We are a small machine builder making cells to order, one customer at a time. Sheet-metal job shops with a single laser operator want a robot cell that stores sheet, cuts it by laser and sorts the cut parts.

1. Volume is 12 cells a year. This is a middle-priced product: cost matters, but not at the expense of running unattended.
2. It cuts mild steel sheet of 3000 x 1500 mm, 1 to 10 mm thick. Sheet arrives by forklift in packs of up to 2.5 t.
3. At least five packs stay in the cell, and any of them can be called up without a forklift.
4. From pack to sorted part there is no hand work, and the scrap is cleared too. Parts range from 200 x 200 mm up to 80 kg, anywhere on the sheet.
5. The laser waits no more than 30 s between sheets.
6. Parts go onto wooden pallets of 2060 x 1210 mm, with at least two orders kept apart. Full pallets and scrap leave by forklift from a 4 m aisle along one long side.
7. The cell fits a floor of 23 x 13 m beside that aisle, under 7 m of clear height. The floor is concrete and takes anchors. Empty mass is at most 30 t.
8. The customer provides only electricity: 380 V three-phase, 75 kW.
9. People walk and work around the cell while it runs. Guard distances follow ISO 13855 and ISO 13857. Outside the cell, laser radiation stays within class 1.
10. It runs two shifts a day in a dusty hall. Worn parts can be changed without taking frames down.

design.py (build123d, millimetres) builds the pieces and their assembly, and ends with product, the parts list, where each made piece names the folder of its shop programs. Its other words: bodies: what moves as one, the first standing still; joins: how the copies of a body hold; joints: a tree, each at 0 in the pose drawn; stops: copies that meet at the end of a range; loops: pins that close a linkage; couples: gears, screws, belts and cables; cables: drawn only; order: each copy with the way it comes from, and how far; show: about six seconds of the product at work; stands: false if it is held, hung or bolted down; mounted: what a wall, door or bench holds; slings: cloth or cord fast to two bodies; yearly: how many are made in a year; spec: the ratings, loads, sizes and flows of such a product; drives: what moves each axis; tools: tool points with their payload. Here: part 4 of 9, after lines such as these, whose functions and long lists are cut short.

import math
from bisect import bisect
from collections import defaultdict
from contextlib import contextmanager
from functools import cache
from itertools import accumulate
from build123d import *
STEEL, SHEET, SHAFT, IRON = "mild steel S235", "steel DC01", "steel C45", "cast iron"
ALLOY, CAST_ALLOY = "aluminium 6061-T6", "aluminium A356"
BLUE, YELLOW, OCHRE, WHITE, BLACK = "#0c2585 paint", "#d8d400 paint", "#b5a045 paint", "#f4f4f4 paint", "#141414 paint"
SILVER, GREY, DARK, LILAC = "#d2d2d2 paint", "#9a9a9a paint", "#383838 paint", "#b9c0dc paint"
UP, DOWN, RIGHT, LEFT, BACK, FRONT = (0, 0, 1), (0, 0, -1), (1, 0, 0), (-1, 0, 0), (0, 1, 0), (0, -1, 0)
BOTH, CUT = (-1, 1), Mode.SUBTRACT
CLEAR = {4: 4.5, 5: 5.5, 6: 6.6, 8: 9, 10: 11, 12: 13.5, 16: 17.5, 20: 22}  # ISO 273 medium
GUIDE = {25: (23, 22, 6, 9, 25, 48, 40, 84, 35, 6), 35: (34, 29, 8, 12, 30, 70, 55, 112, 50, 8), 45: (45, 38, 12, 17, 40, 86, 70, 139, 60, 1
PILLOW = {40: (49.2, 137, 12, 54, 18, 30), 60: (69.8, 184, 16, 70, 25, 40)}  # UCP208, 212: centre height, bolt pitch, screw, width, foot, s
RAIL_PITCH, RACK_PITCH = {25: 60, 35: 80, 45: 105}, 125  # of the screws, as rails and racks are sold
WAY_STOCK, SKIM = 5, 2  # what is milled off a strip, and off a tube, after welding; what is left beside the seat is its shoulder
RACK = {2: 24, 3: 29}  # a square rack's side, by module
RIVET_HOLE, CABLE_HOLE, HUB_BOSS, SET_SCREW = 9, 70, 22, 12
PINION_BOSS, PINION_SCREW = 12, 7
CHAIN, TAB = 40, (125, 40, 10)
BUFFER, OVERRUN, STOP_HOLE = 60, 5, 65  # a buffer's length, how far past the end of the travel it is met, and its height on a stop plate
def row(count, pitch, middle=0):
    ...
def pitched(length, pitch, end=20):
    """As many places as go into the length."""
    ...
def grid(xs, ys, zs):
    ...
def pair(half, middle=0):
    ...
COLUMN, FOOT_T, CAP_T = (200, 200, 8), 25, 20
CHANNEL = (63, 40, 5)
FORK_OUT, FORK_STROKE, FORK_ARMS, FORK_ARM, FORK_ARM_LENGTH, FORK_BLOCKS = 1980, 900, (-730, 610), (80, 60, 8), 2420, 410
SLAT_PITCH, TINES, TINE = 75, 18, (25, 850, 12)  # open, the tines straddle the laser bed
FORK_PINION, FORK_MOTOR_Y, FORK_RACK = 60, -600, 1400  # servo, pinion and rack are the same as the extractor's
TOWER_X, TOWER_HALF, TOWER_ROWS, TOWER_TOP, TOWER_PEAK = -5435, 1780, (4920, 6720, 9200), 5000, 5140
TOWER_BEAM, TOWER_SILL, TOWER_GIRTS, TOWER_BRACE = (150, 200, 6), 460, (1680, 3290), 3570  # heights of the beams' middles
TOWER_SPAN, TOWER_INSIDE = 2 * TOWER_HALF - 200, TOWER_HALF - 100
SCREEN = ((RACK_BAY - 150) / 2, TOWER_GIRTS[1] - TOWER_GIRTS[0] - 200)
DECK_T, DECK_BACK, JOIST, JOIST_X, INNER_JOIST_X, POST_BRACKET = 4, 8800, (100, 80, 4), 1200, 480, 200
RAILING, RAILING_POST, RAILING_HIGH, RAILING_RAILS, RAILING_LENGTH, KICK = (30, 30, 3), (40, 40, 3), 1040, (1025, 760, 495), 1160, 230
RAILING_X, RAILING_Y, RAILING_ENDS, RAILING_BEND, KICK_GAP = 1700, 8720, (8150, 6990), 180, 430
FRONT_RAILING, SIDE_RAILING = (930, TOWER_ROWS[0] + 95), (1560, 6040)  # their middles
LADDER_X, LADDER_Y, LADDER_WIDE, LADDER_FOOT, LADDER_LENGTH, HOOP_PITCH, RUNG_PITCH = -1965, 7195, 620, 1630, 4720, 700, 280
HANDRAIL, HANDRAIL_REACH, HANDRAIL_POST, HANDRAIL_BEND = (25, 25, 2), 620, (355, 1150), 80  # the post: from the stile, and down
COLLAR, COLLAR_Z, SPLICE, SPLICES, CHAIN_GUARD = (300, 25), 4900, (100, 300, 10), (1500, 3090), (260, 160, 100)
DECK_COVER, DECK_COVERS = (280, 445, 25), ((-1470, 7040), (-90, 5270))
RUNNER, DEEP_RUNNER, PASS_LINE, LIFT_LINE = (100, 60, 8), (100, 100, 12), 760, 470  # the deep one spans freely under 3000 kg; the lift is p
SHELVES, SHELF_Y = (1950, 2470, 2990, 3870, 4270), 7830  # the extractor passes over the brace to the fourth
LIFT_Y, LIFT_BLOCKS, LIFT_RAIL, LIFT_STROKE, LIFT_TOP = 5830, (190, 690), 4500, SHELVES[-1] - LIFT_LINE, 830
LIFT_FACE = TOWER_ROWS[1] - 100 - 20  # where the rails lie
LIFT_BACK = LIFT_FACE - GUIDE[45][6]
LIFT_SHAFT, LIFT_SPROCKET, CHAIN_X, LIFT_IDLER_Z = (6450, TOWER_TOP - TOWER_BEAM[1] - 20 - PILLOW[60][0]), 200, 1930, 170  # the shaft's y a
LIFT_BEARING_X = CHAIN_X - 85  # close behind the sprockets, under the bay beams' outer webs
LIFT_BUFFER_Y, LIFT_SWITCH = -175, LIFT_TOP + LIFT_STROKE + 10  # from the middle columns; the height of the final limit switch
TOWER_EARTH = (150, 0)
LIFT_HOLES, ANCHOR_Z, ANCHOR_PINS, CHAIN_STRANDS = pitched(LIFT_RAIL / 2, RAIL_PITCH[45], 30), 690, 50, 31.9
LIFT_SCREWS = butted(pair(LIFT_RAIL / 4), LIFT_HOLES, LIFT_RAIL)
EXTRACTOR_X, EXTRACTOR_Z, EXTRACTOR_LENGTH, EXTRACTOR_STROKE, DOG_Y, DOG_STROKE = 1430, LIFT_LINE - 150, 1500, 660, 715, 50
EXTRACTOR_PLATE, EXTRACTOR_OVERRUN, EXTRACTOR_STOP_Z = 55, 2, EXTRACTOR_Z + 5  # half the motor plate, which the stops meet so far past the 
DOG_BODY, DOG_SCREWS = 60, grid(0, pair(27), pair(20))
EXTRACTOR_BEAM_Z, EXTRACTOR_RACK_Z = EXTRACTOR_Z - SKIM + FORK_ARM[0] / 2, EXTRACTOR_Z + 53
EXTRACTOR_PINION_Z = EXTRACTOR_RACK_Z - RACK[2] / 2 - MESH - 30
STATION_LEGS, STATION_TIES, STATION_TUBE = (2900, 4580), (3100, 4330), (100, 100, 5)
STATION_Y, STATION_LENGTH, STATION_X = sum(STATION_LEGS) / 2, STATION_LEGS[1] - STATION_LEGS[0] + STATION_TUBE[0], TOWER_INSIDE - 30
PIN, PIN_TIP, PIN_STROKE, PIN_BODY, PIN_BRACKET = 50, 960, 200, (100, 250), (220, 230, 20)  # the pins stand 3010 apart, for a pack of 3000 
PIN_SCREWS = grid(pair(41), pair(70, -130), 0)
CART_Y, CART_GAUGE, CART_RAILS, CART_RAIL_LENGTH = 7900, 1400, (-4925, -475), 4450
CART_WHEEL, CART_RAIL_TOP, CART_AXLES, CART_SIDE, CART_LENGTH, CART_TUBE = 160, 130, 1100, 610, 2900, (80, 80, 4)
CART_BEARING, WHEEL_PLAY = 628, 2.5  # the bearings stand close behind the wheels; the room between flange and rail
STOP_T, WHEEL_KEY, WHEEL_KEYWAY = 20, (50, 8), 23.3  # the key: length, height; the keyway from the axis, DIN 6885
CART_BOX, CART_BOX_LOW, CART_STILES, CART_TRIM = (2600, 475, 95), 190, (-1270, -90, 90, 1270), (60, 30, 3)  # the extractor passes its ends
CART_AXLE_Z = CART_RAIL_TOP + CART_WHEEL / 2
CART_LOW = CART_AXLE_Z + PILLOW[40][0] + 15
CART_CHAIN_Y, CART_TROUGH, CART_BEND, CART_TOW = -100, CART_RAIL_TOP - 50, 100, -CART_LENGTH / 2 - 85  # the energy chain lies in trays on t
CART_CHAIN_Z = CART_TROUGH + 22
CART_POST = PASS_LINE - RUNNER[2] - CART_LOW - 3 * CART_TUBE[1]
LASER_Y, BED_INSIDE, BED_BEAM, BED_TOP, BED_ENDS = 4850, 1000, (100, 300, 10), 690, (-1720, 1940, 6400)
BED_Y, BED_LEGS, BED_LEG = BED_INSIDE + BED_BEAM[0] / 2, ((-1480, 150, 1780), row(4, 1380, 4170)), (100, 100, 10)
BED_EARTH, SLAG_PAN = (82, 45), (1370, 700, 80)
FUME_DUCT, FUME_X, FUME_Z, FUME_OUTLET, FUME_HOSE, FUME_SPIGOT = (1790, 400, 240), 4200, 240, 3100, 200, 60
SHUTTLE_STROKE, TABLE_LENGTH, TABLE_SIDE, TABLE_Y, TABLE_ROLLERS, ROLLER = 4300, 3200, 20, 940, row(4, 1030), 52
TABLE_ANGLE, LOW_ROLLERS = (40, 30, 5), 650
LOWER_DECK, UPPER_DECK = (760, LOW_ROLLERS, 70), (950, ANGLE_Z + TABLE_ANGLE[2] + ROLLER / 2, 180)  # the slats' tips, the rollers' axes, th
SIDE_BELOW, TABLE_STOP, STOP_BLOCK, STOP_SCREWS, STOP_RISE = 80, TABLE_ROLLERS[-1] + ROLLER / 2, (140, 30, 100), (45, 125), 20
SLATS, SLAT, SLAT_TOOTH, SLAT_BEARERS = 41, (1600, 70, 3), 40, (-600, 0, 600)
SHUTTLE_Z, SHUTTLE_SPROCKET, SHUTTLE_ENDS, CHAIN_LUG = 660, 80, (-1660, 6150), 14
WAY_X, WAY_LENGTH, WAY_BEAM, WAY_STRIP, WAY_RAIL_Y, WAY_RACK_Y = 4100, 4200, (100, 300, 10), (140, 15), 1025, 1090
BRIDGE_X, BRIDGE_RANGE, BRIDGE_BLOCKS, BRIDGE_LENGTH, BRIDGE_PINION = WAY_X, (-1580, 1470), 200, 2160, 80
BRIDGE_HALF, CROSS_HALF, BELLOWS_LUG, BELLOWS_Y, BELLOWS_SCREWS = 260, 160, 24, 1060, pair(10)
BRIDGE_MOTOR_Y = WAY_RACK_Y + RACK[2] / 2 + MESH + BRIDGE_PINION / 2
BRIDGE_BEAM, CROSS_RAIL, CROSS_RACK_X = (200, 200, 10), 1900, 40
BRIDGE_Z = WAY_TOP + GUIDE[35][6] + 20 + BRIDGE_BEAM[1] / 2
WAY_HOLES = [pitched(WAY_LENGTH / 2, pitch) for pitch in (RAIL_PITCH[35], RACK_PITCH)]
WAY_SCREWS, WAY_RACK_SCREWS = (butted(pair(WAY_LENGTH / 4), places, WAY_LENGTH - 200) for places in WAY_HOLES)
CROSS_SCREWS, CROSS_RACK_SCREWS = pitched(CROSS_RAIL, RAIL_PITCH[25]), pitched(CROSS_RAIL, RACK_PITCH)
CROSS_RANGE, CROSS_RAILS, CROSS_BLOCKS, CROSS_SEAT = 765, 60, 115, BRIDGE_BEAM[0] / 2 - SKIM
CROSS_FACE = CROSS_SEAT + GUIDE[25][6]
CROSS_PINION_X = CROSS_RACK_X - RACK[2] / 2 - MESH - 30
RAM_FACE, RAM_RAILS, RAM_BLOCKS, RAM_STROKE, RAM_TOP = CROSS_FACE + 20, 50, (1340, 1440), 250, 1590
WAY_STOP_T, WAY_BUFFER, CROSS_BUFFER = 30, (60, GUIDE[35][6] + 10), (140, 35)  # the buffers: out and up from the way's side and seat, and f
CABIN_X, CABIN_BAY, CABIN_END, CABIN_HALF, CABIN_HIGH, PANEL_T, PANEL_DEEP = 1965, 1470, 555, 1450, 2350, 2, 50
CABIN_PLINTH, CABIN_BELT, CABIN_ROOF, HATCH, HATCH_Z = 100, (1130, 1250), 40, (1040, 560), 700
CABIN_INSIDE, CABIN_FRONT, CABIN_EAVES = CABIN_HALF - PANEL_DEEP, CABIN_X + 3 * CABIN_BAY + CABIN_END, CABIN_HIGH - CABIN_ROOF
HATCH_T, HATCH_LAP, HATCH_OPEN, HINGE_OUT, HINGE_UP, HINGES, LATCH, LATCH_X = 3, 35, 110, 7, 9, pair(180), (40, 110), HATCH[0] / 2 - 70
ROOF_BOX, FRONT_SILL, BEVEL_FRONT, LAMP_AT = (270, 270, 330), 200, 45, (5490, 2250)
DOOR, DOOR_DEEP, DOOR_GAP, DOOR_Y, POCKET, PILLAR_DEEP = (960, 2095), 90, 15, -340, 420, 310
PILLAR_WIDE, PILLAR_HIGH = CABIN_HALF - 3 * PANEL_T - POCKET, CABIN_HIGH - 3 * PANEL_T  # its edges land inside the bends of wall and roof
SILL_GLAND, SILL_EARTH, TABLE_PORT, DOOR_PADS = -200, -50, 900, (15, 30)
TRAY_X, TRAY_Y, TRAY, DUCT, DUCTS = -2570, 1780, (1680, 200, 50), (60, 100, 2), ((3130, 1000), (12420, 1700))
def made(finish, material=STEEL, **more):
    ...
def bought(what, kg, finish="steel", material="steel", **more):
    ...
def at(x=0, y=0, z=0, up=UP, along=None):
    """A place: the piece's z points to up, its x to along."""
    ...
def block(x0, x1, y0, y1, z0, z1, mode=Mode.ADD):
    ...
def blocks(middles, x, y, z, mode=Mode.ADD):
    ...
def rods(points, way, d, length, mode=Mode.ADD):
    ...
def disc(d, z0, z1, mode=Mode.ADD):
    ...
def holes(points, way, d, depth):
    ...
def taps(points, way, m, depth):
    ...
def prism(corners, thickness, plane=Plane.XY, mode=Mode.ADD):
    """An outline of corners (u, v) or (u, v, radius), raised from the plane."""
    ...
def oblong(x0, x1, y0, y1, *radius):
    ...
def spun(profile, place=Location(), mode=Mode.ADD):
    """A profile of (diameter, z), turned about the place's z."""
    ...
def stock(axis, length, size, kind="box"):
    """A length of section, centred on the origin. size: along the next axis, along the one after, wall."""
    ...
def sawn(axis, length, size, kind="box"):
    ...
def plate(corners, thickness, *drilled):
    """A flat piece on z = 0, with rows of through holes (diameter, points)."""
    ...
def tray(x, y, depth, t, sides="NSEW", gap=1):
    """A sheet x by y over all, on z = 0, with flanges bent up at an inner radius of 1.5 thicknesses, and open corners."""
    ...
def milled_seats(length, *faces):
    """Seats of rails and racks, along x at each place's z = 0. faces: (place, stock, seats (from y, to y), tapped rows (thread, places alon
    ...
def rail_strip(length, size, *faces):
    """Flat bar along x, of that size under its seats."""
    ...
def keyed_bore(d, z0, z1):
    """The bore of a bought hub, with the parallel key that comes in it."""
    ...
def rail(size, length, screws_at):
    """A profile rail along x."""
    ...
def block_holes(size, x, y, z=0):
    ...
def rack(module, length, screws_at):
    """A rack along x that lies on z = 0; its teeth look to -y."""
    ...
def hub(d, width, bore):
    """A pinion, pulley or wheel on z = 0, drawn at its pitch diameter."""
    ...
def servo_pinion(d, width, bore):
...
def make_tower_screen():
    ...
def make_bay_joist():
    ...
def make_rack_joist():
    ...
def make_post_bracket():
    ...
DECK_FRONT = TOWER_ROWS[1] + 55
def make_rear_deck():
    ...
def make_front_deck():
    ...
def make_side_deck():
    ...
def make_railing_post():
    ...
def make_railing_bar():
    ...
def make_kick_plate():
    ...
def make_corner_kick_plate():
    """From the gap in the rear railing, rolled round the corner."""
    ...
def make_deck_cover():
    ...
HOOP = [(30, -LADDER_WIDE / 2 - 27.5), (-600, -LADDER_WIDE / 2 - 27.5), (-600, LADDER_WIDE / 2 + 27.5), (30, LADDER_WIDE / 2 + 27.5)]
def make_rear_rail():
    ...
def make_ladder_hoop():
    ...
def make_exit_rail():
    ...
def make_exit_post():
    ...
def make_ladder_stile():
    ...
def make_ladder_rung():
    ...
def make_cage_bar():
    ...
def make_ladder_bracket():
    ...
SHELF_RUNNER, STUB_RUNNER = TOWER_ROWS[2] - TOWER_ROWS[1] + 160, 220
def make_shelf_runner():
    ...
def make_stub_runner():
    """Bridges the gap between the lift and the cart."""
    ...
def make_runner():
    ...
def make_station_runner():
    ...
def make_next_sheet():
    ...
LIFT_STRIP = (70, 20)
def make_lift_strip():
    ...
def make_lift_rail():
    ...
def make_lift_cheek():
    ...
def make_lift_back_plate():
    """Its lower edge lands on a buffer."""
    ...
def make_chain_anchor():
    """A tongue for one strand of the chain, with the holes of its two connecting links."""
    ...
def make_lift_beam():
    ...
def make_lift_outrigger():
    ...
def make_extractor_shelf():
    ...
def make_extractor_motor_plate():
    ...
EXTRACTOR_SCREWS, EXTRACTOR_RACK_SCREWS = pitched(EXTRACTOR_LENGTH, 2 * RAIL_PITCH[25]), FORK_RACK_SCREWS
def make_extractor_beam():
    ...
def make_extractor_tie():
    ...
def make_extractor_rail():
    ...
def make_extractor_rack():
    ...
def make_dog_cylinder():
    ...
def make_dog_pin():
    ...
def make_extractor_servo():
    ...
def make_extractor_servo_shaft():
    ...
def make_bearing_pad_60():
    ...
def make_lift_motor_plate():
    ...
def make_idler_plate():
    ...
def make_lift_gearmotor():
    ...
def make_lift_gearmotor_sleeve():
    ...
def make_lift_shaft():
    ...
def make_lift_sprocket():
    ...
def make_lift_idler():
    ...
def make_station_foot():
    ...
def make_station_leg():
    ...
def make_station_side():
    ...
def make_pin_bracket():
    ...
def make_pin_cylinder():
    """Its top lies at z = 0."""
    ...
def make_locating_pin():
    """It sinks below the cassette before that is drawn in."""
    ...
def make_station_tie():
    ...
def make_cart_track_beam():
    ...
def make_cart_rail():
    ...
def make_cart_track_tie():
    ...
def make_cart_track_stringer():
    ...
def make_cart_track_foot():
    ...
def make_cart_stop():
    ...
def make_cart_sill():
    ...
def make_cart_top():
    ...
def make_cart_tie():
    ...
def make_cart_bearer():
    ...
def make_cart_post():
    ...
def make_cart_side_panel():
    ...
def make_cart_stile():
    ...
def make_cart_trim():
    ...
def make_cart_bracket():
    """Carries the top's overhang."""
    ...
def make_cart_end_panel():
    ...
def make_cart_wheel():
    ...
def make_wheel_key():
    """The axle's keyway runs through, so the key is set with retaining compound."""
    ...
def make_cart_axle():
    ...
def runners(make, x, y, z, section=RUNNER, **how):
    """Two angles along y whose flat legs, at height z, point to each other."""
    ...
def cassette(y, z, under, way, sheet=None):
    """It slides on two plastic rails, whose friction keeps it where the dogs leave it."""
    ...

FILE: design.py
def railing(where, under, middle=False):
    side = RAILING_POST[0]
    with on(frame=where, welded=[]):
        posts = weld(make_railing_post, *grid(pair((RAILING_LENGTH - side) / 2), 0, RAILING_HIGH / 2), to=[])
        JOINS.extend([post, deck, "weld"] for post, deck in zip(posts, under))
        weld(make_railing_bar, *grid(0, 0, RAILING_RAILS[::-1]))
        weld(make_kick_plate, at(0, -side / 2, 0, FRONT), to=posts)
        if middle:
            weld(make_railing_post, (0, (side + RAILING[0]) / 2, RAILING_HIGH / 2))

def lay_tower():
    front, mid, back = TOWER_ROWS
    top, rack_y, deck, sides = TOWER_TOP - TOWER_BEAM[1] / 2, (mid + back) / 2, TOWER_TOP + DECK_T, pair(TOWER_HALF)
    shaft_y, shaft_z = LIFT_SHAFT
    rail_z, pad_z, joist_z, outriggers = 100 + LIFT_RAIL / 2, shaft_z + PILLOW[60][0], TOWER_TOP - JOIST[0] / 2, []
    post = RAILING_POST[0] / 2
    rail_x, rail_y, spread = RAILING_X - RAILING[0] / 2 - post, RAILING_Y - RAILING[0] / 2 - post, RAILING_LENGTH / 2 - post
    stands = [(-rail_x, RAILING_ENDS[0] + post), (-rail_x, 8475), *[(u, rail_y) for u in (-1410, -930, -450, 450, 930, 1410)], (rail_x, 8500), (rail_x, 8260), (rail_x, RAILING_ENDS[1] + post)]
    with on(frame=Pos(TOWER_X, 0, 0)):
        with group("cart track"), on(frame=Pos(-TOWER_X, CART_Y, 0)):
            ties_x = row(8, 1200, sum(CART_RAILS) / 2)
            weld(make_cart_track_foot, *grid(ties_x, pair(CART_GAUGE / 2), 0), anchored=True)
            weld(make_cart_track_beam, *grid(CART_RAILS, pair(CART_GAUGE / 2), CART_RAIL_TOP - 80))
            weld(make_cart_track_tie, *grid(ties_x, 0, CART_RAIL_TOP - 80))
            weld(make_cart_track_stringer, *grid(CART_RAILS, pair(250), CART_RAIL_TOP - 35))
            weld(make_floor_tray, *grid(row(2, TRAY[0], CART_RAILS[0] - CART_RAIL_LENGTH / 2 + TRAY[0]), CART_CHAIN_Y, CART_TROUGH))
            rails = weld(make_cart_rail, *grid(CART_RAILS, pair(CART_GAUGE / 2), CART_RAIL_TOP - 20))
            for s, x in zip(BOTH, CART_RAILS):
                end = x + s * CART_RAIL_LENGTH / 2
                for e in BOTH:
                    weld(make_cart_stop, at(end + (s + e) * STOP_T / 2, e * CART_GAUGE / 2, 0, (-e, 0, 0), (0, -e, 0)), way=(s, 0, 0))
                    put(make_buffer, at(end, e * CART_SIDE, CART_LOW + 40, (-s, 0, 0)), way=(-s, 0, 0))
        with on("cart", Pos(0, CART_Y, 0)):
            with group("cart"):
                sill, post_z, upper = CART_LOW + 40, CART_LOW + 80, PASS_LINE - RUNNER[2] - 120
                posts_x = row(4, (CART_LENGTH - 80) / 3)
                weld(make_cart_sill, *grid(0, pair(CART_SIDE), sill))
                weld(make_cart_tie, *grid([*posts_x[::3], -CART_AXLES], 0, sill))
                weld(make_flat_tab, at(-(CART_LENGTH + TAB[0]) / 2, CART_CHAIN_Y + (CHAIN + TAB[2]) / 2, CART_CHAIN_Z + 2 * CART_BEND, BACK), way=LEFT)
                weld(make_cart_post, *grid(posts_x, pair(CART_SIDE), post_z + CART_POST / 2))
                weld(make_cart_end_panel, *[at(s * (CART_LENGTH / 2 - 10), 0, post_z, (s, 0, 0), (0, s, 0)) for s in BOTH])
                weld(make_cart_top, *grid(0, pair(CART_SIDE), upper))
                weld(make_cart_bearer, *grid(pair(TOWER_INSIDE - 40), 0, upper + 80))
                under = runners(make_runner, TOWER_INSIDE, 0, PASS_LINE)
                weld(make_bearing_pad_40, *[at(x, y, CART_LOW, DOWN) for x in pair(CART_AXLES) for y in pair(CART_BEARING)], way=DOWN)
                weld(make_travel_motor_plate, at(-CART_AXLES, -12, CART_AXLE_Z, BACK, UP), way=DOWN)
                for x, body in zip(pair(CART_AXLES), ("cart drive axle", "cart idle axle")):
                    seats = [pillow(40, at(x, y, CART_AXLE_Z, BACK, RIGHT), body) for y in pair(CART_BEARING)]
                    if x < 0:
                        motor = gearmotor(make_small_gearmotor, make_small_gearmotor_sleeve, 120, at(x, 0, CART_AXLE_Z, BACK, UP), body, 12)
                        seats.append(motor[1])
                    else:
                        joint(body, "hinge", "cart", body, (x, 0, CART_AXLE_Z), BACK)
                    shaft = put(make_cart_axle, at(x, 0, CART_AXLE_Z, BACK, UP), way=FRONT, travel=1500, body=body, press=seats)
                    for s in BOTH:
                        where = at(x, s * (CART_GAUGE / 2 - 32 - WHEEL_PLAY), CART_AXLE_Z, (0, s, 0), UP)
                        put(make_wheel_key, where, way=(0, s, 0), travel=80, body=body, glue=shaft)
                        wheel = put(make_cart_wheel, where, way=(0, s, 0), travel=80, body=body, press=shaft)
                    couple(body, "cart", None, wheel, rails[1], friction=True)
                for s in BOTH:
                    with on(frame=at(0, s * (CART_SIDE + CART_TUBE[0] / 2), 0, UP, (s, 0, 0))):
                        long, high, deep = CART_BOX
                        weld(make_cart_side_panel, at(0, deep, CART_BOX_LOW + high / 2, FRONT), way=BACK)
                        weld(make_cart_trim, at(0, deep + CART_TRIM[1] / 2, CART_BOX_LOW + CART_TRIM[0] / 2, FRONT), way=BACK)
                        weld(make_cart_stile, *grid(CART_STILES, deep + CART_TRIM[1] / 2, CART_BOX_LOW + (high + CART_TRIM[0] - 5) / 2), way=BACK)
                        for e in BOTH:
                            weld(make_cart_bracket, at(e * long / 2, 3 + 3 * e, CART_LOW, (0, -e, 0), (e, 0, 0)), way=BACK)
            joint("cart", "slide", "frame", "cart", (0, 0, CART_RAIL_TOP), RIGHT, (0, -TOWER_X), lifts_off=True)
            drive("cart", motor, 3000, 6000, 170)

        with group("tower", UP, 1200):
            weld(make_tower_foot, *grid(sides, TOWER_ROWS, 0), anchored=True)
            columns = weld(make_tower_column, *grid(sides, [front, mid], (TOWER_PEAK + FOOT_T) / 2))
            weld(make_tower_back_column, *grid(sides, back, (TOWER_TOP + FOOT_T) / 2))
            weld(make_back_column_cap, *grid(sides, back, TOWER_TOP))
            weld(make_tower_beam, *grid(0, [front, mid], TOWER_SILL), *grid(0, [mid, back], TOWER_BRACE), *grid(0, TOWER_ROWS, top))
            weld(make_bay_beam, *[at(x, (front + mid) / 2, top, UP, BACK) for x in sides])
            for z in TOWER_GIRTS:
                weld(make_rack_beam, *[at(x, rack_y, z, UP, BACK) for x in sides])
                weld(make_rack_post, *grid(sides, rack_y, z + 100 + SCREEN[1] / 2))
                for x in sides:
                    weld(make_tower_screen, *[at(x, y, z + 100 + SCREEN[1] / 2, RIGHT) for y in pair((SCREEN[0] + 150) / 2, rack_y)])
            weld(make_rack_beam, *[at(x, rack_y, top, UP, BACK) for x in sides])
            shelves = [runners(make_shelf_runner, TOWER_INSIDE, rack_y, z, DEEP_RUNNER, travel=100, but=[make_tower_beam]) for z in SHELVES]
            runners(make_stub_runner, TOWER_INSIDE, rack_y - (SHELF_RUNNER - STUB_RUNNER) / 2, PASS_LINE, DEEP_RUNNER)
            weld(make_splice_plate, *[at(x, y, z, UP, BACK) for y, z in ((front, TOWER_SILL + TOWER_BEAM[1] / 2), (mid, TOWER_SILL + TOWER_BEAM[1] / 2), (back, TOWER_TOP)) for x in pair(SPLICE[1] / 2)])
            for s in BOTH:
                outside = s * (TOWER_HALF + COLUMN[0] / 2)
                weld(make_lift_strip, *[at(s * TOWER_HALF, LIFT_FACE + LIFT_STRIP[1] / 2, z, FRONT, UP) for z in pair(LIFT_RAIL / 4, rail_z)], way=FRONT)
                for column, y, z in zip(columns[1 + s:], (front, mid), (COLLAR_Z, TOWER_TOP - TOWER_BEAM[1] - COLLAR[1])):
                    weld(make_column_collar, at(s * TOWER_HALF, y, z, UP, FRONT if s > 0 else LEFT), way=(s, 0, 0), to=column)
                weld(make_splice_plate, *[at(outside, y, z, (s, 0, 0)) for y in (front, mid + 30) for z in SPLICES], way=(s, 0, 0))
                weld(make_chain_guard, *[at(outside + s * CHAIN_GUARD[2], mid - 50 - CHAIN_GUARD[0] / 2, z, (-s, 0, 0)) for z in SPLICES], way=(s, 0, 0))
                weld(make_bearing_pad_60, at(s * LIFT_BEARING_X, shaft_y, pad_z, UP, BACK), way=DOWN)
                weld(make_idler_plate, at(s * (TOWER_HALF + 110) - 10, shaft_y, LIFT_IDLER_Z, RIGHT), way=(s, 0, 0))
            weld(make_lift_motor_plate, at(-12, shaft_y, shaft_z, RIGHT, BACK), way=FRONT)
            switch_seat = at(TOWER_INSIDE, front + COLUMN[1] / 2, LIFT_SWITCH, RIGHT, DOWN)  # the right cheek passes the switch
            weld(make_stop_plate, switch_seat, way=BACK)
            weld(make_bay_joist, *grid(pair(JOIST_X) + pair(INNER_JOIST_X), (front + mid) / 2, joist_z))
            weld(make_rack_joist, *grid(0, [(DECK_FRONT + DECK_BACK) / 2, DECK_BACK - 20], joist_z))
            inset = (TOWER_BEAM[0] + POST_BRACKET) / 2  # a bracket lies under each post of the railing
            brackets = [at(x, front + inset, joist_z, UP, BACK) for x in (*pair(spread, -FRONT_RAILING[0]), *row(3, spread, FRONT_RAILING[0]))]
            brackets += grid(pair(TOWER_HALF - inset), pair(spread - 20, SIDE_RAILING[1]), joist_z)
            brackets += [at(x, DECK_BACK - 20 - (JOIST[1] + POST_BRACKET) / 2, joist_z, UP, BACK) if y == rail_y else (math.copysign(TOWER_HALF - inset, x), y, joist_z) for x, y in stands]
            weld(make_post_bracket, *brackets)
            rear = [weld(make_rear_deck, at(0, DECK_FRONT if j < 0 else DECK_BACK, TOWER_TOP + DECK_T * (i * j > 0), (0, 0, -i * j), (i, 0, 0))) for i in BOTH for j in BOTH]
            front_deck = weld(make_front_deck, (0, (front + mid) / 2, TOWER_TOP))
            side_decks = weld(make_side_deck, *[at(0, (front + mid) / 2, TOWER_TOP, UP, (s, 0, 0)) for s in BOTH])
            for s, side_deck in zip(BOTH, side_decks):
                railing(at(s * FRONT_RAILING[0], FRONT_RAILING[1], deck), [side_deck, front_deck][::-s], s > 0)
                railing(at(s * SIDE_RAILING[0], SIDE_RAILING[1], deck, UP, (0, s, 0)), [side_deck] * 2)
            with on(welded=rear[:]):
                posts = weld(make_railing_post, *[(u, v, deck + RAILING_HIGH / 2) for u, v in stands])
            weld(make_rear_rail, *grid(0, 0, [deck + z for z in RAILING_RAILS[::-1]]), to=posts)
            for s, held in zip(BOTH, (posts[:5], posts[5:10])):
                corner = weld(make_corner_kick_plate, at(s * (RAILING_X - RAILING_BEND), rail_y + post + 3, deck + (KICK + 5) / 2, FRONT, (s, 0, 0)), way=BACK, to=held)
            weld(make_kick_plate, at(rail_x + post, RAILING_ENDS[0] - RAILING_LENGTH / 2, deck, RIGHT, BACK), way=RIGHT, to=[corner, posts[10]])
            for (x, y), deck_plate in zip(DECK_COVERS, (rear[0], front_deck)):
                weld(make_deck_cover, at(x, y, deck + DECK_COVER[2], DOWN), to=deck_plate)
            with on(frame=Pos(LADDER_X, LADDER_Y, 0)):
                stile_y, peak = pair(LADDER_WIDE / 2 + 12.5), LADDER_FOOT + LADDER_LENGTH
                reach = -LADDER_X - 30 - TOWER_HALF - TOWER_BEAM[0] / 2
                weld(make_ladder_bracket, *grid(30 + reach / 2, stile_y, [*TOWER_GIRTS, top]), way=LEFT, but=[make_tower_screen])
                stiles = weld(make_ladder_stile, *grid(0, stile_y, LADDER_FOOT + LADDER_LENGTH / 2), way=LEFT)
                weld(make_ladder_rung, *grid(0, 0, [TOWER_TOP - 12.5 - RUNG_PITCH * i for i in range(12)]), way=LEFT, to=stiles)
                hoops = weld(make_ladder_hoop, *grid(0, 0, [peak - 20 - HOOP_PITCH * i for i in range(7)]), way=LEFT, to=stiles)
                for y, stile in zip(stile_y, stiles):
                    exit_at = at(30, y, peak - HANDRAIL[0] / 2, FRONT)
                    weld(make_exit_post, exit_at, way=BACK, to=[stile, weld(make_exit_rail, exit_at, to=stile)])
                bar_z = peak - 20 - 3 * HOOP_PITCH
                weld(make_cage_bar, (HOOP[1][0] + 5, 0, bar_z), *[at(-230, y, bar_z, UP, BACK) for y in pair(HOOP[2][1] - 5)], to=hoops)
            put(make_buffer, *grid(sides, mid + LIFT_BUFFER_Y, FOOT_T))
            for s in BOTH:
                put(make_lift_idler, at(s * (TOWER_HALF + 120), shaft_y, LIFT_IDLER_Z, (s, 0, 0)), way=(s, 0, 0))
                guideway(make_lift_rail, 45, at(s * TOWER_HALF, LIFT_FACE, rail_z, FRONT, UP), LIFT_SCREWS, [z - rail_z for z in LIFT_BLOCKS], "lift")
            put(make_limit_switch, switch_seat * Pos(0, STOP_HOLE, STOP_T), way=RIGHT)
            seats = [pillow(60, at(x, shaft_y, shaft_z, RIGHT, FRONT), "lift shaft") for x in pair(LIFT_BEARING_X)]
            lift_motor = gearmotor(make_lift_gearmotor, make_lift_gearmotor_sleeve, 340, at(0, shaft_y, shaft_z, RIGHT, UP), "lift shaft", 12)
            put(make_lift_shaft, at(0, shaft_y, shaft_z, RIGHT, UP), way=RIGHT, travel=4000, body="lift shaft", press=[*seats, lift_motor[1]])
            for s in BOTH:
                slide_on(make_lift_sprocket, at(s * (CHAIN_X + 23), shaft_y, shaft_z, (-s, 0, 0), UP), 60, "lift shaft", travel=100)
        earth(Pos(TOWER_HALF + TOWER_EARTH[0], front, FOOT_T))
        with on("cart"):
            cassette(CART_Y, PASS_LINE, under, [(0, 0, 100), (4000, 0, 0)], make_next_sheet)
        with on("lift"), group("lift platform", [(0, -19, 0), (0, 0, 1750), (4000, 0, 0)]):
            weld(make_lift_beam, (0, LIFT_Y - 700, 205), (0, LIFT_BACK - 170, 205))
            for s in BOTH:
                weld(make_lift_cheek, at(s * TOWER_HALF - 10, LIFT_Y, 0, RIGHT), way=(s, 0, 0))
                weld(make_lift_back_plate, at(s * TOWER_HALF, LIFT_BACK - 10 + s * 10, 0, (0, -s, 0), (s, 0, 0)), way=BACK)
                weld(make_chain_anchor, *[at(x - 7.5, LIFT_BACK, ANCHOR_Z, RIGHT) for x in pair(CHAIN_STRANDS / 2, s * CHAIN_X)], way=BACK)
                weld(make_extractor_shelf, at(s * EXTRACTOR_X, LIFT_Y, EXTRACTOR_Z - GUIDE[25][6] - 20, UP, (s, 0, 0)))
                weld(make_extractor_motor_plate, at(s * (EXTRACTOR_X + 56), LIFT_Y, EXTRACTOR_PINION_Z, (s, 0, 0), (0, s, 0)))
                outriggers += weld(make_lift_outrigger, *grid(s * (TOWER_HALF - 95), row(4, 420, LIFT_Y - 100), LIFT_LINE - RUNNER[2] - 30))
            with on("extractor", Pos(0, LIFT_Y, 0)), group("extractor"):
                beam_z, racks = EXTRACTOR_BEAM_Z, []
                weld(make_extractor_beam, *[at(s * EXTRACTOR_X, 0, beam_z, UP, (s, 0, 0)) for s in BOTH])
                weld(make_extractor_tie, (0, 590, beam_z))
                stops = grid(pair(EXTRACTOR_X + (FORK_ARM[1] + TAB[1]) / 2), pair(EXTRACTOR_STROKE + EXTRACTOR_OVERRUN + EXTRACTOR_PLATE + TAB[2] / 2), EXTRACTOR_STOP_Z + TAB[0] / 2)
                weld(make_flat_tab, *[at(*p, BACK, UP) for p in stops])
                for s, side in zip(BOTH, ("left", "right")):
                    guideway(make_extractor_rail, 25, at(s * EXTRACTOR_X, 0, EXTRACTOR_Z, DOWN, BACK), EXTRACTOR_SCREWS, pair(45), "lift", 20)
                    racks.append(screw_rack(make_extractor_rack, 2, at(s * (EXTRACTOR_X + 30), 0, EXTRACTOR_RACK_Z, (s, 0, 0), (0, s, 0)), EXTRACTOR_RACK_SCREWS, 25))
                    for y, end in zip(pair(DOG_Y), ("front", "rear")):
                        with on(frame=at(s * (EXTRACTOR_X - 30), y, beam_z, UP, (s, 0, 0))):
                            dog = f"{side} {end} dog"
                            drive(dog, unit(Location(), (make_dog_cylinder, None), (make_dog_pin, dog)), 680, 750, 200, brake=False)
                            screws(6, 30, [(-20, v, z) for _, v, z in DOG_SCREWS], RIGHT, travel=90)
                            joint(dog, "slide", "extractor", dog, (-DOG_BODY / 2, 0, 0), UP, (0, DOG_STROKE))
            screws(6, 30, [p for x in pair(EXTRACTOR_X) for y in pair(45, LIFT_Y) for p in block_holes(25, x, y, EXTRACTOR_Z - GUIDE[25][6] - 20)], UP)
            joint("extractor", "slide", "lift", "extractor", (0, LIFT_Y, EXTRACTOR_Z), BACK, pair(EXTRACTOR_STROKE), after={"lift": PASS_LINE - LIFT_LINE})
            for s, side, teeth in zip(BOTH, ("left", "right"), racks):
                body = f"{side} extractor pinion"
                *motor, pinion = servo(make_extractor_servo, make_extractor_servo_shaft, 80, at(s * (EXTRACTOR_X + 68), LIFT_Y, EXTRACTOR_PINION_Z, (-s, 0, 0), (0, -s, 0)), body, 20, (make_small_pinion, 16 - PINION_BOSS, 22), [(0, 0, -40), (400, 0, 0)])
                couple(body, "extractor", s * roll(FORK_PINION), pinion, teeth, unit=True)
            drive("extractor", motor, 7200, 11500, 185)  # the figures are those of both servos, and by names one of them
        screws(10, 35, [(x + u, LIFT_BACK - 20, v) for x in sides for z in LIFT_BLOCKS for u, v, _ in block_holes(45, 0, z)], BACK, "lift", singly=True)
        with on("lift", welded=outriggers):
            runners(make_runner, TOWER_INSIDE, LIFT_Y - 10, LIFT_LINE)
        joint("lift", "slide", "frame", "lift", (0, LIFT_BACK, LIFT_BLOCKS[0]), UP, (0, LIFT_STROKE))
        couple("lift shaft", "lift", roll(LIFT_SPROCKET), cable=True)
        for x in pair(CHAIN_X):  # duplex roller chain 16B-2 with a turnbuckle in its return strand; drawn round and listed as cable
            over, under = ([(x, shaft_y + s * LIFT_SPROCKET / 2 * math.cos(a), z + s * LIFT_SPROCKET / 2 * math.sin(a)) for a in map(math.radians, range(0, 181, 30))] for s, z in ((1, shaft_z), (-1, LIFT_IDLER_Z)))
            cable(24, ("lift", (x, LIFT_BACK + 20, ANCHOR_Z + ANCHOR_PINS)), ("frame", *over[:3]), ("lift shaft", over[3]), finish="blackened steel")
            cable(24, ("lift", (x, LIFT_BACK + 20, ANCHOR_Z - ANCHOR_PINS)), ("frame", *under[::-1], *over[:3:-1]), ("lift shaft", over[3]), finish="blackened steel")
        TOOLS.append({"on": "Lift beam-1", "at": point((0, LIFT_Y, LIFT_LINE)), "payload_kg": 3000})
        drive("lift", lift_motor, 60000, 120000, 167)
        for z, under in zip(SHELVES, shelves):
            cassette(SHELF_Y, z, under, [(0, 0, 5), (0, -4000, 0)])
        with group("forklift station"):
            side_x, side_z = pair(STATION_X), PASS_LINE - RUNNER[2] - 50
            weld(make_station_foot, *grid(side_x, STATION_LEGS, 0), anchored=True)
            weld(make_station_leg, *grid(side_x, STATION_LEGS, (side_z - 30) / 2))
            weld(make_station_side, *grid(side_x, STATION_Y, side_z))
            weld(make_station_tie, *grid(0, STATION_TIES, side_z))
            runners(make_station_runner, TOWER_INSIDE, STATION_Y, PASS_LINE)
            for s, pin in zip(BOTH, ("left locating pin", "right locating pin")):
                with on(frame=at(s * (STATION_X - STATION_TUBE[0] / 2 - PIN_BRACKET[2] - PIN_BODY[0] / 2), STATION_Y, PASS_LINE - RUNNER[2], UP, (s, 0, 0))):
                    weld(make_pin_bracket, at(PIN_BODY[0] / 2, 0, 0, RIGHT), way=LEFT)
                    drive(pin, unit(Location(), (make_pin_cylinder, None), (make_locating_pin, pin), way=LEFT), 1680, 1870, 200, brake=False)
                    screws(8, 30, [(PIN_BODY[0] / 2 - 15, y, z) for y, z, _ in PIN_SCREWS], RIGHT, travel=130)
                    joint(pin, "slide", "frame", pin, (0, 0, 0), UP, (-PIN_STROKE, 0))


# ---------------------------------------------------------------- laser bed and shuttle tables
def bed_beam(start, end, stop_screws):
    """Tapped on either hand for a table stop."""
    with BuildPart() as piece:
        stock("X", end - start, BED_BEAM)
        for s in BOTH:
            taps(grid([x - (start + end) / 2 for x in stop_screws], s * BED_BEAM[0] / 2, SHUTTLE_Z - BED_TOP + BED_BEAM[1] / 2), (0, -s, 0), 10, BED_BEAM[2])
    return piece.part


@made(WHITE)
def make_outer_bed_beam():
    return bed_beam(*BED_ENDS[:2], [-TABLE_STOP - x for x in STOP_SCREWS])


@made(WHITE)
def make_inner_bed_beam():
    return bed_beam(*BED_ENDS[1:], [SHUTTLE_STROKE + TABLE_STOP + x for x in STOP_SCREWS])


@made(WHITE)
def make_bed_leg():
    return sawn("Z", BED_TOP - BED_BEAM[1] - 20, BED_LEG)


@made(WHITE)
def make_bed_foot():
    return plate(oblong(-110, 110, -70, 70, 10), 20, (18, grid(pair(82), 0, 0)), (30, [(0, 0)]), (8, [BED_EARTH]))


@made(WHITE)
def make_bed_tie():
    return sawn("Y", 2 * BED_INSIDE, CART_TUBE)


@made(WHITE)
def make_bed_end_beam():
    return sawn("Y", 2 * BED_INSIDE, (200, 100, 6))


@made(WHITE, SHEET)
def make_bed_skirt():
    half = (BED_ENDS[1] - BED_ENDS[0]) / 2 - 40
    return plate(oblong(-half, half, 30, BED_TOP - 20), 2)

@made(GREY, SHEET)
def make_slag_pan():
    """Small enough to be carried out through the door."""
    with BuildPart() as piece:
        tray(*SLAG_PAN, 2)
    return piece.part


@made(GREY, SHEET)
def make_fume_duct():
    """It draws the fume from under the table through slots in its sides, where no slag falls."""
    long, wide, high = FUME_DUCT
    with BuildPart() as piece:
        tray(long, wide, high, 2, "NS")
        blocks(grid(row(5, long / 5), pair(wide / 2), high / 3), 200, 10, 20, CUT)
    return piece.part


@made(GREY, SHEET)
def make_fume_duct_floor():
    long, wide, high = FUME_DUCT
    with BuildPart() as piece:
        tray(2 * long + 4, wide - 4, high, 2, "EW")
        holes([(FUME_OUTLET - FUME_X, 0, 0)], UP, FUME_HOSE - 4, 2)
    return piece.part


@made(WHITE)
def make_fume_spigot():
    return sawn("Z", FUME_SPIGOT, (FUME_HOSE, FUME_HOSE, 2), "round")


TABLE_WAY = SHUTTLE_STROKE / 2 + TABLE_STOP - 1


@made("steel")
def make_table_channel():
    return sawn("Y", TABLE_WAY, CHANNEL, "channel")


@made("steel")
def make_table_angle():
    return sawn("X", TABLE_WAY, TABLE_ANGLE, "angle")


def table_side(top, rollers, deep):
    with BuildPart() as piece:
        stock("X", TABLE_LENGTH, (TABLE_SIDE, deep))
        taps(grid(TABLE_ROLLERS, TABLE_SIDE / 2, rollers - top + SIDE_BELOW + deep / 2), FRONT, 16, TABLE_SIDE)
    return piece.part


@made(WHITE)
def make_lower_table_side():
    return table_side(*LOWER_DECK)


@made(WHITE)
def make_upper_table_side():
    return table_side(*UPPER_DECK)


@made(WHITE)
def make_table_tie():
    return sawn("Y", 2 * TABLE_Y - TABLE_SIDE, (40, 60, 4))


@made(DARK)
def make_slat_bearer():
    half, notch = TABLE_LENGTH / 2 - 10, (SLAT[2] + 0.6) / 2
    slots = [c for x in row(SLATS, SLAT_PITCH)[::-1] for c in ((x + notch, 55), (x + notch, 35), (x - notch, 35), (x - notch, 55))]
    return plate([(-half, 0), (half, 0), (half, 55), *slots, (-half, 55)], 4)


@made("#8c8c8c paint")
def make_slat():
    long, high, t = SLAT
    teeth = [c for x in row(long // SLAT_TOOTH, SLAT_TOOTH)[::-1] for c in ((x + SLAT_TOOTH / 2, high - 22), (x + 2, high), (x - 2, high))]
    return plate([(-long / 2, 0), (long / 2, 0), *teeth, (-long / 2, high - 22)], t)


@made(DARK)
def make_chain_lug():
    return plate(oblong(0, CHAIN_LUG + 8, -7, 7), 6, (4.5, [(CHAIN_LUG, 0)]))


@bought("track roller 52 x 24 on a stud M16", 0.5)
def make_table_roller():
    return stud_unit([(28, 0), (28, 19), (ROLLER, 19), (ROLLER, 43)], 16, TABLE_SIDE)


@bought("keyed shafting 40 h9, C45, cut to length", 19)
def make_shuttle_shaft():
    return keyed_shaft(40, 2 * TABLE_Y + 20)


@bought("sprocket 08B-1, 20 teeth, bore 40", 0.35)
def make_shuttle_sprocket():
    return hub(SHUTTLE_SPROCKET - 12, 20, 40)


@bought("idler sprocket 08B-1, 20 teeth, on a bearing and stud M16", 0.6)
def make_shuttle_idler():
    return stud_unit([(28, 0), (28, 22), (SHUTTLE_SPROCKET - 12, 22), (SHUTTLE_SPROCKET - 12, 38)], 16, 24)


@made("steel")
def make_table_stop():
    """Closes both ways, and is screwed on, so that the tables can be rolled out. The outer pair carry the chains' idlers."""
    long, thick, high = STOP_BLOCK
    with BuildPart() as piece:
        stock("X", long, (thick, high))
        holes(grid([x - long / 2 for x in STOP_SCREWS], thick / 2, -STOP_RISE), FRONT, CLEAR[10], thick)
        taps([(-SHUTTLE_ENDS[0] - TABLE_STOP - long / 2, thick / 2, -STOP_RISE)], FRONT, 16, thick)
    return piece.part


# ---------------------------------------------------------------- laser bridge, slides and head
@made(WHITE)
def make_way_beam():
    return sawn("X", WAY_LENGTH, WAY_BEAM)


WAY_SEATS = (Pos(0, 0, WAY_STRIP[1] / 2), WAY_STOCK, [(-WAY_STRIP[0] / 2, WAY_RAIL_Y - BED_Y + GUIDE[35][0] / 2), (WAY_RACK_Y - BED_Y - RACK[2] / 2, WAY_STRIP[0] / 2)],
             [(8, WAY_HOLES[0], WAY_RAIL_Y - BED_Y, WAY_STRIP[1]), (8, WAY_HOLES[1], WAY_RACK_Y - BED_Y, WAY_STRIP[1]),
              *[(6, pair(WAY_LENGTH / 4 - BELLOWS_LUG / 2), BELLOWS_Y - BED_Y + v, WAY_STRIP[1]) for v in BELLOWS_SCREWS]])
BRIDGE_FIXINGS = [grid(row(4, 520), 30, 0), grid(row(4, 480), 72, 0)]  # by seat: they hold the beam on the milling table
BRIDGE_SEATS = [
    (at(CROSS_SEAT, 0, 0, RIGHT), SKIM, [tuple(sorted((s * (CROSS_RAILS - GUIDE[25][0] / 2), s * BRIDGE_BEAM[1] / 2))) for s in BOTH],
     [(6, xs, z, BRIDGE_BEAM[2] - SKIM) for xs, zs in ((CROSS_SCREWS, pair(CROSS_RAILS)), (pair((BRIDGE_LENGTH - BELLOWS_LUG) / 2), BELLOWS_SCREWS)) for z in zs]),
    (at(0, 0, CROSS_SEAT, UP, FRONT), SKIM, [(-BRIDGE_BEAM[0] / 2, CROSS_RACK_X + RACK[2] / 2)], [(8, CROSS_RACK_SCREWS, CROSS_RACK_X, BRIDGE_BEAM[2] - SKIM)]),
]


@made(SILVER)
def make_way_strip():
    return rail_strip(WAY_LENGTH / 2, WAY_STRIP, WAY_SEATS)


@made(WHITE)
def make_way_stop():
    """It is welded to the way beam's side and reaches round the strip, up to the bridge's truck."""
    out, up = WAY_BUFFER
    return plate([(0, -210), (40, -210), (out + 50, -40), (out + 50, up + 40, 10), (24, up + 40, 10), (24, -30, 8), (0, -30)], WAY_STOP_T, (12, [WAY_BUFFER]))


@bought(GUIDE_35, 25)
def make_way_rail():
    return rail(35, WAY_LENGTH - 200, WAY_SCREWS)


def bellows(length, wide, stock, carriage, lug=0):
    """Along x from its carriage at x = 0, over a seat at z = 0. One end frame is screwed on the carriage, the other on the seat's shoulder."""
    pleats, low = 2 * round(length / 70), stock + 1
    folds = [(3 + (length - 6) * k / pleats, 18 * (k % 2)) for k in range(pleats + 1)]
    shapes = []
    for skin in (0, 1):
        with BuildPart() as shape:
            prism([(x, s * (wide / 2 - inset - skin)) for s in BOTH for x, inset in folds[::s]], carriage, Plane.XY.offset(low))
            prism([(3, low), *[(x, carriage - inset - skin) for x, inset in folds], (length - 3, low)], 2 * wide, Plane.XZ.offset(-wide), Mode.INTERSECT)
        shapes.append(shape.part)
    with BuildPart() as piece:
        add(shapes[0])
        add(shapes[1], mode=CUT)
        for x in (0, length - 3):
            block(x, x + 3, -wide / 2, wide / 2, low, carriage + 3)
            block(x, x + 3, 10 - wide / 2, wide / 2 - 10, 0, carriage - 20, CUT)
        for y in {-lug, lug}:
            block(length - 3, length, y - 15, y + 15, stock, carriage)
            for x, z in ((-BELLOWS_LUG / 2, carriage), (length + BELLOWS_LUG / 2, stock)):
                blocks([(x, y, z + 1.5)], BELLOWS_LUG, 30, 3)
                holes(grid(x, [y + v for v in BELLOWS_SCREWS], z), UP, CLEAR[6], 3)
    return piece.part


@bought("way bellows 100 x 75, 190 to 3500 long, flame-proof coated fabric on PVC stiffeners, with end frames", 1.2, "black rubber", "fabric")
def make_way_bellows():
    return bellows(WAY_LENGTH / 2 - BRIDGE_HALF - BELLOWS_LUG, 100, WAY_STOCK, GUIDE[35][6] + 20, BELLOWS_Y - WAY_RAIL_Y)


@bought("way bellows 190 x 60, 110 to 1750 long, flame-proof coated fabric on PVC stiffeners, with end frames", 0.8, "black rubber", "fabric")
def make_cross_bellows():
    return bellows(BRIDGE_LENGTH / 2 - CROSS_HALF - BELLOWS_LUG, 190, SKIM, GUIDE[25][6] + 20)


BRIDGE_RACK_SET = "ground helical rack and pinion set, module 2, 40 teeth"
BRIDGE_SERVO = "brake servo 1.8 kW 380 V 3000 rpm 6 N m, absolute encoder, brake 8 N m, with planetary gearbox 6 to 1"
RAM_SERVO = "brake servo 400 W 3000 rpm 1.3 N m, absolute encoder, brake 1.5 N m"
RAM_SCREW = "ball screw and nut 16 x 10, with its coupling and its fixed bearing unit (two angular-contact bearings and a lock nut)"


@bought(BRIDGE_RACK_SET, 16)
def make_way_rack():
    return rack(2, WAY_LENGTH - 200, WAY_RACK_SCREWS)


@bought(BRIDGE_RACK_SET, 0.7)
def make_bridge_pinion():
    return servo_pinion(BRIDGE_PINION, 22, 25)


@bought(BRIDGE_SERVO, 11, BLACK)
def make_bridge_servo():
    return servo_case(110, 220, 25, 90)


@bought(BRIDGE_SERVO, 2.5)
def make_bridge_servo_shaft():
    return servo_rotor(110, 220, 25, GUIDE[35][6] + 19, 90)


@made(SILVER)
def make_bridge_truck():
    y = BRIDGE_MOTOR_Y - WAY_RAIL_Y
    return plate(oblong(-BRIDGE_HALF, BRIDGE_HALF, -50, y + 70, 10), 20, (CLEAR[8], [p for x in pair(BRIDGE_BLOCKS) for p in block_holes(35, x, 0)]), (8, servo_holes(110, 0, y)), (97, [(0, y)]),
                 (6, grid(pair(BRIDGE_HALF - BELLOWS_LUG / 2), [BELLOWS_Y - WAY_RAIL_Y + v for v in BELLOWS_SCREWS], 0)))


@made(SILVER)
def make_bridge_beam():
    with BuildPart() as piece:
        stock("Y", BRIDGE_LENGTH, BRIDGE_BEAM)
        milled_seats(BRIDGE_LENGTH, *BRIDGE_SEATS)
        for (where, *_), points in zip(BRIDGE_SEATS, BRIDGE_FIXINGS):
            holes([tuple((where * Pos(x, y, SKIM)).position) for x, y, _ in points], tuple(-Plane(where).z_dir), CLEAR[6], BRIDGE_BEAM[0])
    return piece.part


@bought(GUIDE_25, 6)
def make_cross_rail():
    return rail(25, CROSS_RAIL, CROSS_SCREWS)


@bought(SMALL_RACK_SET, 7.6)
def make_cross_rack():
    return rack(2, CROSS_RAIL, CROSS_RACK_SCREWS)


CROSS_SERVO = "brake servo 1 kW 380 V 3000 rpm 3.2 N m, absolute encoder, brake 4 N m, with planetary gearbox 4.5 to 1"
CROSS_SHELF = BRIDGE_Z + CROSS_SEAT + RACK[2] + 2


@bought(CROSS_SERVO, 5, BLACK)
def make_cross_servo():
    return servo_case(80, 190, 22, 70)


@bought(CROSS_SERVO, 1)
def make_cross_servo_shaft():
    return servo_rotor(80, 190, 22, 36, 70)


RAM_RAIL_Z, RAM_RAIL_LENGTH, RAM_AXIS = 1265, 450, RAM_FACE + GUIDE[25][6] / 2
RAM_RAIL_SCREWS, RAM_BEARING_Z, RAM_BEARING_SCREWS = pitched(RAM_RAIL_LENGTH, RAIL_PITCH[25], 15), 1510, pair(26)


@made(SILVER)
def make_cross_slide():
    guides = [p for y in pair(CROSS_BLOCKS) for z in pair(CROSS_RAILS, BRIDGE_Z) for p in block_holes(25, y, z)]
    return plate([(-CROSS_HALF, 1035), (CROSS_HALF, 1035), (CROSS_HALF, 1330), (80, RAM_TOP), (-80, RAM_TOP), (-CROSS_HALF, 1330)], 20, (CLEAR[6], guides),
                 (6, grid(pair(CROSS_HALF - BELLOWS_LUG / 2), [BRIDGE_Z + v for v in BELLOWS_SCREWS], 0)), (6, grid(pair(RAM_RAILS), [RAM_RAIL_Z + z for z in RAM_RAIL_SCREWS], 0) + grid(RAM_BEARING_SCREWS, RAM_BEARING_Z, 0)))


@made(SILVER)
def make_cross_motor_plate():
    return plate(oblong(-55, CROSS_FACE - CROSS_PINION_X, -60, 60), 12, (6, servo_holes(80)), (72, [(0, 0)]))


@made(SILVER)
def make_ram_motor_plate():
    return plate(oblong(-40, 40, -45, 45), 15, (5, servo_holes(60)), (51, [(0, 0)]))


@bought(GUIDE_25, 1.4)
def make_ram_rail():
    return rail(25, RAM_RAIL_LENGTH, RAM_RAIL_SCREWS)


RAM_NUT_Z, HEAD_SCREWS = RAM_BLOCKS[1], grid(pair(52), [1260, 1290], 0)


@made("aluminium", ALLOY)
def make_ram_plate():
    guides = [p for y in pair(RAM_RAILS) for z in RAM_BLOCKS for p in block_holes(25, y, z)]
    return plate(oblong(-80, 80, 1240, 1485, 8), 12, (CLEAR[6], guides), (CLEAR[5], grid(pair(15), pair(14, RAM_NUT_Z), 0)), (6, HEAD_SCREWS))


@bought(RAM_SERVO, 1.4, BLACK)
def make_ram_servo():
    return servo_case(60, 150, 14)


@bought(RAM_SERVO, 0.4)
def make_ram_servo_shaft():
    return servo_rotor(60, 150, 14, 43)


@bought(RAM_SCREW, 0.75)
def make_ball_screw():
    near, far = pair(8, RAM_TOP - 4 - RAM_BEARING_Z)  # the bearings' inner rings
    with BuildPart() as piece:
        spun([(0, 0), (30, 0), (30, 50), (16, 50), (16, near), (26, near), (26, far), (16, far), (16, 440), (0, 440)])
        keyed_bore(14, 0, 24)
    return piece.part


@bought(RAM_SCREW, 0.3, "blackened steel")
def make_fixed_bearing():
    with BuildPart() as piece:
        block(-20, 18, -19, 19, -13, 13)
        block(-20, -5, -33, 33, -13, 13)
        disc(16.1, -13, 13, CUT)
        disc(26.1, -8.02, 8.02, CUT)
        holes(grid(-5, RAM_BEARING_SCREWS, 0), LEFT, CLEAR[6], 15)
    return piece.part


@bought(RAM_SCREW, 0.45)
def make_ball_nut():
    with BuildPart() as piece:
        block(-17, 20, -22, 22, -25, 25)
        disc(16.1, -25, 25, CUT)
        taps(grid(20, pair(15), pair(14)), LEFT, 5, 10)
    return piece.part


@bought("fibre laser cutting head 3 kW, with autofocus, height sensor, gas valve and water ports", 6, DARK, "aluminium")
def make_cutting_head():
    with BuildPart() as piece:
        block(0, 10, -62, 62, 1248, 1302)
        block(8, 90, -42, 42, 1110, 1450)
        spun([(0, 985), (4, 985), (28, 1010), (28, 1030), (64, 1080), (64, 1110), (0, 1110)], Pos(48, 0, 0))
        rods([(48, 0, 1450)], UP, 32, 90)  # the fibre's bayonet plug
        holes([(0, y, z) for y, z, _ in HEAD_SCREWS], RIGHT, CLEAR[6], 10)
    return piece.part


# ---------------------------------------------------------------- cabin
def panel(x, y, *windows, deep=PANEL_DEEP):
    with BuildPart() as piece:
        tray(x, y, deep, PANEL_T)
        for window in windows:
            block(*window, 0, PANEL_T, CUT)
    return piece.part


LOW_PANEL, HIGH_PANEL = CABIN_BELT[0] - CABIN_PLINTH, (CABIN_EAVES - CABIN_BELT[1]) / 2
HATCH_UP, LATCH_SCREWS, FUME_PORT_Z = HATCH_Z - CABIN_PLINTH - LOW_PANEL / 2, grid(0, pair(LATCH[1] / 2 + 10), 0), 230


@made(WHITE)
def make_cabin_sill():
    return sawn("X", CABIN_FRONT - CABIN_X, (PANEL_DEEP, CABIN_PLINTH, 3))


@made(WHITE)
def make_cabin_front_sill():
    with BuildPart() as piece:
        stock("Y", 2 * (POCKET + PILLAR_WIDE - PANEL_T), (CABIN_PLINTH, FRONT_SILL, 3))
        holes([(-FRONT_SILL / 2, SILL_GLAND, 0)], RIGHT, CABLE_HOLE, FRONT_SILL)
        holes([(FRONT_SILL / 2, SILL_EARTH, 0)], LEFT, RIVET_HOLE, 3)
    return piece.part


@bought("cable bush 70 x 200", 0.2, "black rubber", "rubber")
def make_sill_bush():
    return cable_bush(CABLE_HOLE, FRONT_SILL)


@bought("cable bush 40 x 2", 0.004, "black rubber", "rubber")
def make_console_bush():
    return cable_bush(40, PANEL_T)


@made(WHITE)
def make_cabin_belt():
    return sawn("X", 3 * CABIN_BAY, (PANEL_DEEP, CABIN_BELT[1] - CABIN_BELT[0], 3))


@made(WHITE, SHEET)
def make_hatch_panel():
    return panel(CABIN_BAY, LOW_PANEL, (*pair(HATCH[0] / 2 - HATCH_LAP), *pair(HATCH[1] / 2 - HATCH_LAP, HATCH_UP)))


@made(WHITE, SHEET)
def make_fume_port_panel():
    with BuildPart() as piece:
        tray(CABIN_BAY, LOW_PANEL, PANEL_DEEP, PANEL_T)
        holes([(FUME_OUTLET - CABIN_X - CABIN_BAY / 2, FUME_PORT_Z - CABIN_PLINTH - LOW_PANEL / 2, 0)], UP, FUME_HOSE - 4, PANEL_T)
    return piece.part


@made(WHITE, SHEET)
def make_hatch():
    with BuildPart() as piece:
        prism(oblong(*pair(HATCH[0] / 2), *pair(HATCH[1] / 2), 8), HATCH_T)
        prism(oblong(*pair(LATCH[0] / 2 + 1, LATCH_X), *pair(LATCH[1] / 2 + 1), 11), HATCH_T, mode=CUT)
        holes([(LATCH_X, y, 0) for _, y, _ in LATCH_SCREWS], UP, CLEAR[4], HATCH_T)
    return piece.part


HINGE, QUARTER_TURN = "weld-on hinge 16 x 80, pin 8, with a stop at 110 degrees", "quarter-turn latch with key-locking wing knob, cam 50, and a detent at each end"


@bought(HINGE, 0.16, WHITE)
def make_hinge_base():
    """Its pin lies along y."""
    stop = [Vector(r, v).rotate(Axis.Z, HATCH_OPEN) for r, v in ((9, 0), (16, 0), (16, 5))]
    with BuildPart() as piece:
        prism([(-9, -HINGE_UP), (-9, 6), *[(p.X, p.Y) for p in stop], (-20, -HINGE_UP)], 80, Plane.XZ.offset(-40))
        rods(grid(0, [-40, 20], 0), BACK, 16, 20)
        blocks(grid(-6, pair(30), 0), 12, 20, 8)
        rods([(0, -40, 0)], BACK, 8, 80)
    return piece.part


@bought(HINGE, 0.09, WHITE)
def make_hinge_leaf():
    with BuildPart() as piece:
        rods([(0, -19.9, 0)], BACK, 16, 39.8)
        block(0, 30, -19.9, 19.9, HATCH_T - HINGE_UP, 0)
        holes([(0, -20, 0)], BACK, 8.1, 40)
    return piece.part
